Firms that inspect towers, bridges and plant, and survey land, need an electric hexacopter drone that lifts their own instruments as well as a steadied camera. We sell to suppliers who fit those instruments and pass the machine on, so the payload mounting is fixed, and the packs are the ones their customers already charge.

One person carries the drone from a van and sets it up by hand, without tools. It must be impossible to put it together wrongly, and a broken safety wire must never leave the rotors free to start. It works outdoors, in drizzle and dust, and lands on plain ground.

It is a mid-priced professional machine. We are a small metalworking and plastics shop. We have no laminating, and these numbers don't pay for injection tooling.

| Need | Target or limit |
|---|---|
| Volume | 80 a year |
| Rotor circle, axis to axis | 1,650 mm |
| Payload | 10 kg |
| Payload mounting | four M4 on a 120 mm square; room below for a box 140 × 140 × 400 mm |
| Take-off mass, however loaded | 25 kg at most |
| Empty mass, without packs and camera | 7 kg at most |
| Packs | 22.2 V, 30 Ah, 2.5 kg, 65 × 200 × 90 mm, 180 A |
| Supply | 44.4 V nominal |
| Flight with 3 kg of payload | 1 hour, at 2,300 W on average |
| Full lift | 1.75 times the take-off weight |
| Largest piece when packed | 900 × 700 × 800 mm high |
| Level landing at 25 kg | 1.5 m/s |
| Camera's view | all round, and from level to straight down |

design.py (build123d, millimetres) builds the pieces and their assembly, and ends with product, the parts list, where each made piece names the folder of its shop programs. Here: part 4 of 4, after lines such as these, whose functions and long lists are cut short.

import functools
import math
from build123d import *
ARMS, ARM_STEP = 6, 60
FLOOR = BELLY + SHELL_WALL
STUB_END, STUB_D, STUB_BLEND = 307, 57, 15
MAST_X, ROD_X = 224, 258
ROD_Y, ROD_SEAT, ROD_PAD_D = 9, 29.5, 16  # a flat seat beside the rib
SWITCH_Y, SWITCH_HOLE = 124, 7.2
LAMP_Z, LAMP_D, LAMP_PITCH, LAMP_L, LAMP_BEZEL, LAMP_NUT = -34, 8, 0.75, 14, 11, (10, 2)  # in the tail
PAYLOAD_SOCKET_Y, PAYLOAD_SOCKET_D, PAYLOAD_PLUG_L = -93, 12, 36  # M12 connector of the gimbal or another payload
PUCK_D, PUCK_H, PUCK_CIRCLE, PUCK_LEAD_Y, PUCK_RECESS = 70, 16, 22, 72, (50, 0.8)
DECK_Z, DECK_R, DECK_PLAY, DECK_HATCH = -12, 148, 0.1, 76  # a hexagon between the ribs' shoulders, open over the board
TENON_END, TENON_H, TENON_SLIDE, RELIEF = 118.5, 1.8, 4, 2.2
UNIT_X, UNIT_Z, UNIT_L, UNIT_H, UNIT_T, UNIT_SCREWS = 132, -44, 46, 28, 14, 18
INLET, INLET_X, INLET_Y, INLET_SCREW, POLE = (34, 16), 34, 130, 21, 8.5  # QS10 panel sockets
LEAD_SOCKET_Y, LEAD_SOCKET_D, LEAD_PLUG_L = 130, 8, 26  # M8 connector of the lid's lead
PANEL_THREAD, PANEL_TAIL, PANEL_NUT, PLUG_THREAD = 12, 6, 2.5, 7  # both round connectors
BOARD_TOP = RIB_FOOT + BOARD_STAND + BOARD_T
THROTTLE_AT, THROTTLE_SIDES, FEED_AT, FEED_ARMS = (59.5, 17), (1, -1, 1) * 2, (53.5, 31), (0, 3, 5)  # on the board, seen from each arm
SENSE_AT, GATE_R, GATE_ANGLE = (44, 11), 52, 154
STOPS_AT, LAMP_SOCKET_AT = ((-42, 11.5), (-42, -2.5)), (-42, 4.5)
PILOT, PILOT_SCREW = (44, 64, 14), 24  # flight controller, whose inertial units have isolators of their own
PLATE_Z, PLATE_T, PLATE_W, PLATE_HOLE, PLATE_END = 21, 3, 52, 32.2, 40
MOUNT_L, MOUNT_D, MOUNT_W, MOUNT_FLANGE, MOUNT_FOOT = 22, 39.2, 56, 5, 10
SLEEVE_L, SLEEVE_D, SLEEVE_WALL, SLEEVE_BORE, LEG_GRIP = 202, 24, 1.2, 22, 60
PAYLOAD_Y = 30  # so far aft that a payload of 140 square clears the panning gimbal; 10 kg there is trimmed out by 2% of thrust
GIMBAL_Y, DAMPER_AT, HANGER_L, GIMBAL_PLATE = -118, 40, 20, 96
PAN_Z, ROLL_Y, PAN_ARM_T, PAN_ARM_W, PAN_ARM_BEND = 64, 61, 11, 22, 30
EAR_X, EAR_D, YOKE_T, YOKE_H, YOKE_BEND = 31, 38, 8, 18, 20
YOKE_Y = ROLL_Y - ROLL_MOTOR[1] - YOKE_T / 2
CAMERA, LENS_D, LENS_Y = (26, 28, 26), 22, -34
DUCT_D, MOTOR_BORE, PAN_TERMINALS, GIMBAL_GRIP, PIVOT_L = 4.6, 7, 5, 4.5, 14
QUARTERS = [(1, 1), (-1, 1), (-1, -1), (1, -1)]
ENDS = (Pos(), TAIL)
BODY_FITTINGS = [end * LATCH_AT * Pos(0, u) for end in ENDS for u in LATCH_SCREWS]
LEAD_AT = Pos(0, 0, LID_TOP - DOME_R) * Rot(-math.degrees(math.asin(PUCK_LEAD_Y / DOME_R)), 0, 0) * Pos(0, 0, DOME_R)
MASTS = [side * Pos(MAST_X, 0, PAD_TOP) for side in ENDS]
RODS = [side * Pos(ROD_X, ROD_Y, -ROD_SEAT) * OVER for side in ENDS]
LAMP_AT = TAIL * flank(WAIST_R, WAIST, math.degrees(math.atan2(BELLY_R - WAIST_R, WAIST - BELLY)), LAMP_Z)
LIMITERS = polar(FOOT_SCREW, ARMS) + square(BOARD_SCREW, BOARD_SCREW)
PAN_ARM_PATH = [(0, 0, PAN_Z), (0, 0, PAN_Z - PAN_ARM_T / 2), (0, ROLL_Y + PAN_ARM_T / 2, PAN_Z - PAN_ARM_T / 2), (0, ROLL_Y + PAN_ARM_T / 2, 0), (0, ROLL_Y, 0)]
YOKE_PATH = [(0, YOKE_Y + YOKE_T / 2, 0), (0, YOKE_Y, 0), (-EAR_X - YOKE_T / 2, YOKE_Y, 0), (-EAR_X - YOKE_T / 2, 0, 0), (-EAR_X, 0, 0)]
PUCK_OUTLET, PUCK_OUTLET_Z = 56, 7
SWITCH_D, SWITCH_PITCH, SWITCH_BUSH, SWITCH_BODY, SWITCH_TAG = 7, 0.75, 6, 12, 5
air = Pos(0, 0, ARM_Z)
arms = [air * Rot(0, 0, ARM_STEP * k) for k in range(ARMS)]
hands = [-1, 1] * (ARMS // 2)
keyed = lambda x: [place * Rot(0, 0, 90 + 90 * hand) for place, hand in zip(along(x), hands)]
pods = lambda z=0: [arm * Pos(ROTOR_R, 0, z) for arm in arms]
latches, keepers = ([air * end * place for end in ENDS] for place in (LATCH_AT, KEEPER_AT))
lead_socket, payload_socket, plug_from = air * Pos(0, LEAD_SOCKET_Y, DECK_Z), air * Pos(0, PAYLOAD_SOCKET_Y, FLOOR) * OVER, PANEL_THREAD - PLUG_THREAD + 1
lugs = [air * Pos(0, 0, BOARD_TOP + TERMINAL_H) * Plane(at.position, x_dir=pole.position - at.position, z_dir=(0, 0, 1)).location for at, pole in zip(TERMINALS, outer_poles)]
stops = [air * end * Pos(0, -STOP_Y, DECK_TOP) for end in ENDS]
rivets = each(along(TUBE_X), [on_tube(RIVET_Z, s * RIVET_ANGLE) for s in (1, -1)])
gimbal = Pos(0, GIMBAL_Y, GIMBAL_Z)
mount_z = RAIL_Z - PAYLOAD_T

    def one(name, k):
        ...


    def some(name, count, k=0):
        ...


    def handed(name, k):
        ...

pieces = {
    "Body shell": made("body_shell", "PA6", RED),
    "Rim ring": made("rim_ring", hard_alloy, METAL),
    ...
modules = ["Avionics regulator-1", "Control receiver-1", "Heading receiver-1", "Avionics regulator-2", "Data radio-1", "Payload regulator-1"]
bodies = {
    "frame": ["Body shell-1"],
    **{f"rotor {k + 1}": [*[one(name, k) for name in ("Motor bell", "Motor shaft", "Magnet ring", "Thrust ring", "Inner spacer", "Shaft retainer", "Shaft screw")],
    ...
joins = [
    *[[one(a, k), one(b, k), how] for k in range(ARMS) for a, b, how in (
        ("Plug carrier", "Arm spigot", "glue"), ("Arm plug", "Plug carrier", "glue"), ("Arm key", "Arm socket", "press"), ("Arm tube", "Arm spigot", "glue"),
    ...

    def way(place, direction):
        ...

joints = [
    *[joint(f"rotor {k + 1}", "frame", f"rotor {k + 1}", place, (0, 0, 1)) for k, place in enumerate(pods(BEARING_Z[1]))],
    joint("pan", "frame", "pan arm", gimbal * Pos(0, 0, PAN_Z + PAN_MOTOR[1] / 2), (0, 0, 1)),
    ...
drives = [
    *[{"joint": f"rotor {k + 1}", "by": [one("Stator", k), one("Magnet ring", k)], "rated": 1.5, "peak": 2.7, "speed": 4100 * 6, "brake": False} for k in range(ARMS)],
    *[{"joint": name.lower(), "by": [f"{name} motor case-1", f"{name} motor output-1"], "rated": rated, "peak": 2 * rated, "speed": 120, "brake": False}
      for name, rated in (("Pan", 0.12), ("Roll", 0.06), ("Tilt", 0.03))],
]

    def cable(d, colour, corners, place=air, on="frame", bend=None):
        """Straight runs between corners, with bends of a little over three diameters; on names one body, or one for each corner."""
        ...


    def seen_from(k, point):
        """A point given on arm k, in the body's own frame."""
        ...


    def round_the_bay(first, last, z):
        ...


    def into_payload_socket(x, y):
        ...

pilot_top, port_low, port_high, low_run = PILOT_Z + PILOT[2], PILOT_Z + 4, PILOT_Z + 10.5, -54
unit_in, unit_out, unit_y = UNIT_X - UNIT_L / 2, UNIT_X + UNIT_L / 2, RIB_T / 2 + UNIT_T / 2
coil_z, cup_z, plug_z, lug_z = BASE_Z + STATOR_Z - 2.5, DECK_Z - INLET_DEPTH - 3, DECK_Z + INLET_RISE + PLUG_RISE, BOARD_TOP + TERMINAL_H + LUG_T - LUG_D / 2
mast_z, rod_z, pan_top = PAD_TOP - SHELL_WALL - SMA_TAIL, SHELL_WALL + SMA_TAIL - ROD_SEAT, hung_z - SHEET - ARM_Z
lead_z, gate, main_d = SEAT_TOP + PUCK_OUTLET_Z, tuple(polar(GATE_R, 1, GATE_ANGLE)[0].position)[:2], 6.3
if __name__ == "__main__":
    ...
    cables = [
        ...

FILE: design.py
        *[cable(main_d, "blue", [(s * (INLET_X - POLE), INLET_Y, z) for s, z in ((1, cup_z), (1, -46), (-1, -46), (-1, cup_z))], air * end) for end in ENDS],
        *[cable(1, "blue", [(POLE - INLET_X, y, z) for y, z in ((INLET_Y - 3.7, cup_z), (INLET_Y - 3.7, -30), (62, -30), (62, BOARD_TOP))], air * end) for end in ENDS],
        *[cable(1.6, colour, [(FEED_AT[0] - s * 0.6, FEED_AT[1] + s * 1.1, BOARD_TOP), (FEED_AT[0] - s * 0.6, FEED_AT[1] + s * 1.1, -45), (90, unit_y + s * 1.2, -50), (unit_in, unit_y + s * 1.2, -50)], arms[k])
          for k in FEED_ARMS for s, colour in ((1, "red"), (-1, "black"))],
        *[cable(2, "grey", [(17, 5, pilot_top), (17, 5, -17), (42, 11.5, -17), (75, 11.5, -36), (90, unit_y, -36), (unit_in, unit_y, -36)], arm) for arm in arms[:5]],
        *[cable(2, "grey", [(*SENSE_AT, BOARD_TOP), (*SENSE_AT, port_low), (PILOT[0] / 2, SENSE_AT[1], port_low)], air * end) for end in ENDS],
        cable(2, "orange", [(0, SWITCH_Y, FLOOR + SWITCH_BODY + SWITCH_TAG), (0, SWITCH_Y, port_low), (0, 46, port_low), (-38, 30, port_low), (*STOPS_AT[0], port_low), (*STOPS_AT[0], BOARD_TOP)]),
        *[cable(1.2, colour, [*[tuple((LAMP_AT * Pos(0, 0, -depth)).position) for depth in (LAMP_L, LAMP_L + 10)],
                              *[(x, y, port_low + 3) for x, y in ((-5, 160), (-5, 46), (-38, 31), LAMP_SOCKET_AT)], (*LAMP_SOCKET_AT, BOARD_TOP)], air * Pos(0.7 * s, -0.4 * s))
          for s, colour in ((-1, "green"), (1, "black"))],
        cable(2, "orange", [*[seen_from(1, p) for p in ((unit_in, unit_y + 4, -33), (90, unit_y + 4, -33), (50, 20, -12), (20, 20, -12))], (*STOPS_AT[1], -12), (*STOPS_AT[1], BOARD_TOP)]),
        *[cable(1.8, "brown", [*[seen_from(1, p) for p in ((unit_out, unit_y + 3, -36), (180, unit_y + 3, -36), (180, unit_y + 3, 13))], *round_the_bay(45, 25, 13),
                               (192, 13, 13), (228, 13, -11), (ROD_X, ROD_Y, -11), (ROD_X, ROD_Y, rod_z)], arms[k]) for k in (0, 3)],
        *[cable(1.8, "brown", [seen_from(2, (unit_out, y, z)), seen_from(2, (180, y, z)), seen_from(2, (180, y, 31)), *round_the_bay(first, last, 31),
                               (s * 196, 0, 31), (s * MAST_X, 0, 31), (s * MAST_X, 0, mast_z)]) for y, z, first, last, s in ((unit_y + 2, -36, 102, 22, 1), (unit_y + 5, -44, 140, 160, -1))],
        cable(3.5, "black", [(0, PILOT[1] / 2, port_high), (0, 100, -30), (0, LEAD_SOCKET_Y, -30), (0, LEAD_SOCKET_Y, DECK_Z - PANEL_TAIL)]),
        cable(3.5, "black", [(0, LEAD_SOCKET_Y, DECK_Z + plug_from + LEAD_PLUG_L), (0, LEAD_SOCKET_Y, 40), (-50, 148, 40), (-80, 125, 62), (-45, 146, 80), (0, 135, 90), (0, 110, 96),
                             (0, PUCK_LEAD_Y - 3, 96), (0, PUCK_LEAD_Y + 1.8, lead_z), (0, PUCK_OUTLET, lead_z)], on=["frame"] * 3 + ["lid"] * 7, bend={8: 10.6}),
        *[cable(1.6, colour, [*[seen_from(5, (165 + s, y, UNIT_Z) if y else (unit_out, unit_y + s, UNIT_Z)) for y in (0, unit_y + s, -30)], (2 - s, -150 - s, low_run), *into_payload_socket(2 - s, -1.5)])
          for s, colour in ((0.9, "red"), (-0.9, "black"))],
        cable(1.8, "grey", [(0, -PILOT[1] / 2, port_low), (0, PAYLOAD_SOCKET_Y + 2, port_low), into_payload_socket(0, 2)[1]]),
        cable(2.5, "green", [*[seen_from(4, p) for p in ((unit_out, unit_y, low_run), (168, unit_y, low_run), (168, 40, low_run))], (-2, -150, low_run), *into_payload_socket(-2, -1.5)]),
        cable(3.5, "black", [(0, PAYLOAD_SOCKET_Y, FLOOR - plug_from - PAYLOAD_PLUG_L), (0, PAYLOAD_SOCKET_Y, pan_top + 14), (0, GIMBAL_Y, pan_top + 14), (0, GIMBAL_Y, pan_top)]),
        cable(1.4, "black", [(0, 0, PAN_Z + PAN_TERMINALS), *PAN_ARM_PATH[1:4], *YOKE_PATH[1:4], (-CAMERA[0] / 2, 0, 0)], gimbal, ["pan arm"] * 4 + ["roll yoke"] * 3 + ["camera ball"], {2: PAN_ARM_BEND, 5: YOKE_BEND}),
        cable(1, "blue", [(1.3, 0, PAN_Z + PAN_TERMINALS), *[(1.3, y, z) for _, y, z in PAN_ARM_PATH[1:3]], (1.3, PAN_ARM_PATH[3][1], 4), (1.3, ROLL_Y, 4)], gimbal, "pan arm", {2: PAN_ARM_BEND}),
        cable(1, "yellow", [(-1.3, 0, PAN_Z + PAN_TERMINALS), *[(-1.3, y, z) for _, y, z in PAN_ARM_PATH[1:3]], (-1.3, PAN_ARM_PATH[3][1], 1.3), (-1.3, YOKE_Y, 1.3), (*YOKE_PATH[2][:2], 1.3),
                            (YOKE_PATH[3][0], 4, 1.3), (-EAR_X, 4, 1.3)], gimbal, ["pan arm"] * 4 + ["roll yoke"] * 4, {2: PAN_ARM_BEND, 5: YOKE_BEND}),
    ]

    def put(names, place=Pos(), direction=(0, 0, 1), travel=40):
        return {"put": [names] if isinstance(names, str) else list(names), "from": way(place, direction), "travel": travel}

    def group(name, *steps):
        return {"group": name, "steps": list(steps)}

    def first(*names):
        return {"put": list(names)}

    BELOW, OUTSIDE, INSIDE = (0, 0, -1), (1, 0, 0), (-1, 0, 0)

    def from_below(names, travel=40):
        return put(names, direction=BELOW, travel=travel)

    def body_steps(k):
        """Each rib is set by its tenon and foot screw. Its socket then slides in, in slow epoxy, and is turned until the slot takes the rib's nose."""
        arm = arms[k]
        return [
            group(f"rib {k + 1}", first(one("Rib", k)), put(modules[k], arm, (0, 1, 0)), put(some("Module screw", 2, k), arm, (0, -1, 0), 15)),
            {"put": [f"@rib {k + 1}"], "path": [way(arm, (0.5 - TENON_SLIDE, 0, 0)), [0, 0, TENON_H + 0.2], way(arm, (-110, 0, 0)), [0, 0, 180]]},
            from_below(one("Rib foot screw", k)),
            group(f"socket {k + 1}", first(one("Arm socket", k)), put([one("Arm key", k), one("Locking pellet", k)], keyed(STUB_END)[k], (0, 1, 0), 15)),
            put(f"@socket {k + 1}", arm, OUTSIDE, 70),
            put(some("Socket screw", 2, k), arm, OUTSIDE, 70), put(one("Arm jack", k), arm, OUTSIDE, 70), put(some("Jack screw", 2, k), arm, OUTSIDE, 70),
        ]

    def arm_steps(k):
        """The motor is screwed to its plate and plugged on the bench. The supply plug goes in last, on its spare length, as the unit is held over the pod."""
        arm, (lower, upper) = arms[k], zip(some("Bearing outer ring", 2, k), some("Bearing inner ring", 2, k))
        return [
            group(f"rotor {k + 1}", first(one("Motor bell", k)), put(one("Motor shaft", k)), from_below(one("Magnet ring", k)), from_below(one("Thrust ring", k))),
            group(f"motor {k + 1}", first(one("Stator carrier", k)), from_below(upper), from_below(one("Inner spacer", k)), from_below(lower), from_below(one("Wave spring", k)),
                  from_below(one("Circlip", k)), put(one("Stator", k)), put(f"@rotor {k + 1}"),
                  from_below(one("Shaft retainer", k)), from_below(one("Shaft screw", k)), put(handed("adapter", k)), put(some("Adapter screw", 4, k))),
            group(f"plate {k + 1}", first(one("Motor plate", k)), from_below(one("Speed controller", k)), from_below(some("Speed controller screw", 2, k)),
                  put(f"@motor {k + 1}"), from_below(some("Motor screw", 4, k)), put(one("Phase plug", k), arm, (0, 1, 0), 20), put(one("Supply plug", k), arm, (0, -1, 0), 20)),
            group(f"mount {k + 1}", first(one("Motor mount", k)), put(some("Mount dowel", 2, k), travel=15)),
            group(f"arm {k + 1}", first(one("Arm spigot", k)), put(one("Arm tube", k), arm, OUTSIDE, 50), put(one("Arm collar", k), arm, OUTSIDE, 500),
                  *[put(one("Tube rivet", j), rivets[j], travel=15) for j in (2 * k, 2 * k + 1)], put(one("Arm seal", k), arm, INSIDE),
                  put(one("Plug carrier", k), arm, INSIDE), put(one("Arm plug", k), arm, INSIDE), put(one("Wire bung", k), arm, OUTSIDE), put(one("Motor pod", k), arm, OUTSIDE, 60),
                  {"put": [f"@mount {k + 1}"], "path": [way(arm, (MOUNT_L + 2, 0, 0)), [0, 0, 60]]}, from_below(one("Pod screw", k)),
                  put(f"@plate {k + 1}"), from_below(some("Mount screw", 4, k), 60)),
            put(f"@arm {k + 1}", arm, OUTSIDE, 60),
        ]

    order = [
        first("Body shell-1"),
        *[{"put": [name], "path": [way(place, (0, 0, -22)), way(place, (-110, 0, 0)), [0, 0, 130]]} for name, place in zip(some("Mast jack", 2) + some("Rod jack", 2), MASTS + RODS)],
        *[{"put": [name], "path": [way(place, (0, 0, -45)), [0, 0, 70]]} for name, place in zip(some("Fitting insert", 4), BODY_FITTINGS)],
        put(some("Antenna nut", 2)), from_below(some("Antenna nut", 2, 1)),
        put(some("Heading antenna", 2)), from_below(some("Rod antenna", 2)), put(["Arming switch-1", "Vent membrane-1", "Payload socket-1"], travel=170),
        from_below(["Switch nut-1", "Payload socket nut-1"]), put("Safe lamp-1", LAMP_AT), {"put": ["Lamp nut-1"], "path": [way(LAMP_AT, (0, 0, -60)), [0, 0, 130]]},
        put("Rim ring-1"), put(some("Lid bumper", 2)), put("Lid gasket-1"),
        *[step for k, place in enumerate(latches) for step in (put([one(f"Latch {part}", k) for part in ("base", "lever", "bail")], place), put(some("Fitting screw", 2, k), place))],
        put("Belly plate-1", travel=170), from_below(some("Belly limiter", len(LIMITERS))), put(some("Board spacer", 4), travel=170), from_below(some("Belly screw", 4)),
        *[step for k in range(ARMS) for step in body_steps(k)],
        group("board", first("Distribution board-1"), put(some("Output socket", ARMS) + some("Battery terminal", 4))),
        put("@board", travel=170), put(some("Board standoff", 4), travel=170), put(some("Output plug", ARMS), travel=170),
        group("flight controller", first("Controller plate-1"), put("Flight controller-1"), from_below(some("Flight controller screw", 2))),
        put("@flight controller", travel=170), put(some("Controller plate screw", 4), travel=170),
        group("gear frame", first("Leg sleeve-1"), put("Gear rail-1", direction=OUTSIDE), put("Gear rail-2", direction=INSIDE), put("Leg sleeve-2", direction=OUTSIDE, travel=230)),
        from_below("@gear frame"), put(some("Deck post", 4), travel=170), from_below(some("Rail screw", 4), 60),
        group("deck", first("Battery deck-1"), from_below(some("Battery inlet", 4)), put(some("Inlet screw", 8)),
              from_below("Lead socket-1"), put("Lead socket nut-1"), put(some("Pack cradle", 2)), put(some("Cradle screw", 4)), put(some("Battery pad", 8)),
              {"put": some("Battery strap", 2), "in_place": "threaded"}),  # they lie open until the packs are in
        put("@deck", travel=130),
        put(some("Pack stop", 2), travel=130), put(some("Deck screw", 4) + some("Rib top screw", 2 * ARMS), travel=130),
        *[{"put": [one("Stop pad", k)], "path": [way(place, (0, 5, 0)), [0, 0, 130]]} for k, place in enumerate(stops)],
        *[{"put": [one("Battery lug", k)], "path": [[0, 0, 10], way(place, (-15, 0, 0)), [0, 0, 150]]} for k, place in enumerate(lugs)], put(some("Lug screw", 4), travel=150),
        *[step for side, (a, b) in enumerate(((0, 3), (1, 2))) for step in (
            group(f"gear side {side + 1}", first(one("Skid", side)), put(one("Foot", a), direction=(0, 1, 0), travel=160), put(one("Foot", b), direction=(0, -1, 0), travel=160),
                  put(one("Skid cap", a), direction=(0, 1, 0)), put(one("Skid cap", b), direction=(0, -1, 0)), put([one("Leg", a), one("Leg", b)], travel=60),
                  put([one("Leg ferrule", a), one("Leg ferrule", b)], direction=(INSIDE, OUTSIDE)[side], travel=LEG_GRIP + 15)),
            put(f"@gear side {side + 1}", direction=(OUTSIDE, INSIDE)[side], travel=LEG_GRIP + 15))],
        *[put(one("Leg lock screw", k), direction=(0, b, 0), travel=55) for k, (_, b) in enumerate(QUARTERS)],
        group("camera ball", first("Ball drive half-1"), put(["Tilt motor case-1", "Tilt motor output-1"], direction=INSIDE), put(some("Tilt motor screw", 3), direction=OUTSIDE),
              put("Camera-1", direction=OUTSIDE), put("Ball pivot half-1", direction=OUTSIDE), put(some("Ball screw", 2), direction=OUTSIDE),
              put(["Pivot outer ring-1", "Pivot inner ring-1"], direction=OUTSIDE)),
        group("gimbal", first("Gimbal plate-1"), from_below(["Pan motor case-1", "Pan motor output-1"]), put(some("Pan motor screw", 3)), from_below("Pan arm-1"),
              from_below(some("Pan arm screw", 3)), put(["Roll motor case-1", "Roll motor output-1"], direction=(0, -1, 0)), put(some("Pan arm screw", 3, 1), direction=(0, 1, 0)),
              put("Roll yoke-1", direction=(0, -1, 0)), put(some("Yoke screw", 3), direction=(0, -1, 0)), put("@camera ball", direction=(0, -1, 0), travel=80),
              put(some("Yoke screw", 3, 1), direction=INSIDE), put("Pivot pin-1", direction=OUTSIDE)),
        group("payload mount", first("Payload plate-1"), put(some("Payload nut", 4)), from_below(some("Gimbal damper", 4)), put(some("Damper screw", 4)),
              from_below(some("Gimbal hanger", 4)), from_below("@gimbal"), from_below(some("Hanger screw", 4), 15)),
        from_below("Payload plug-1"), from_below("@payload mount", 60), from_below(some("Payload plate screw", 4)),
        *[step for k in range(ARMS) for step in arm_steps(k)],
        put([handed("propeller", k) for k in range(ARMS)]), put([handed("clamp", k) for k in range(ARMS)]), put(some("Propeller screw", 4 * ARMS)),
        put(some("Battery", 4), travel=130), put(some("Battery plug", 4), travel=110), put("Lead plug-1", travel=110),
        group("lid", first("Lid-1"), from_below("Lid peg-1"), put("Receiver puck-1"), from_below(some("Puck screw", 3)), put("Lid grommet-1", LEAD_AT, BELOW, 15),
              *[step for k, place in enumerate(keepers) for step in (put(one("Latch keeper", k), place), put(some("Lid screw", 2, k), place), put(some("Lid nut", 2, k), place, BELOW, 15))]),
        {**put("@lid", travel=80), "aside": {one("Latch bail", k): way(place, (0, 0, 16)) for k, place in enumerate(latches)}},
    ]

    def spin(turns):
        return {f"rotor {k + 1}": 360 * turns * hand for k, hand in enumerate(hands)}

    product = {
        "name": "Industrial inspection hexacopter, 1650 mm",
        "yearly": 80,
        "pieces": pieces, "bodies": bodies, "joins": joins, "joints": joints, "drives": drives, "cables": cables, "order": order,
        # A bail lies against its keeper, the lid or the body until a finger swings it aside
        "followers": [{"joint": f"bail {k + 1}", "between": [one("Latch bail", k), one("Latch keeper", k), "Lid-1", "Lid gasket-1", "Body shell-1"], "toward": -1} for k in range(2)],
        "balances": True,
        "tools": [{"on": "Payload plate-1", "at": [0, PAYLOAD_Y, mount_z], "payload_kg": 10}],
        "carries": [{"on": ["Payload plate-1"], "newtons": 100}],
        "spec": {"grams": 6900 + 4 * 2500 + 400, "volts": 44.4, "watts": 2300, "run_hours": 1,
                 "loads": [{"on": one("Motor plate", k), "newtons": 80, "way": [0, 0, 1], "at": list(place.position)} for k, place in enumerate(pods(PLATE_Z)[:2])]},
        "show": [
            {"move": spin(1), "seconds": 1.2},
            {"move": {**spin(4), "pan": 60, "tilt": 45}, "seconds": 1.2, "steady": True},
            {"move": {**spin(8), "pan": -120, "tilt": 90, "roll": 25}, "seconds": 1.6, "steady": True},
            {"move": {**spin(11), "pan": -30, "tilt": 20, "roll": -25}, "seconds": 1.2, "steady": True},
            {"move": {**spin(12), "pan": 0, "tilt": 0, "roll": 0}, "seconds": 1.2},
        ],
    }
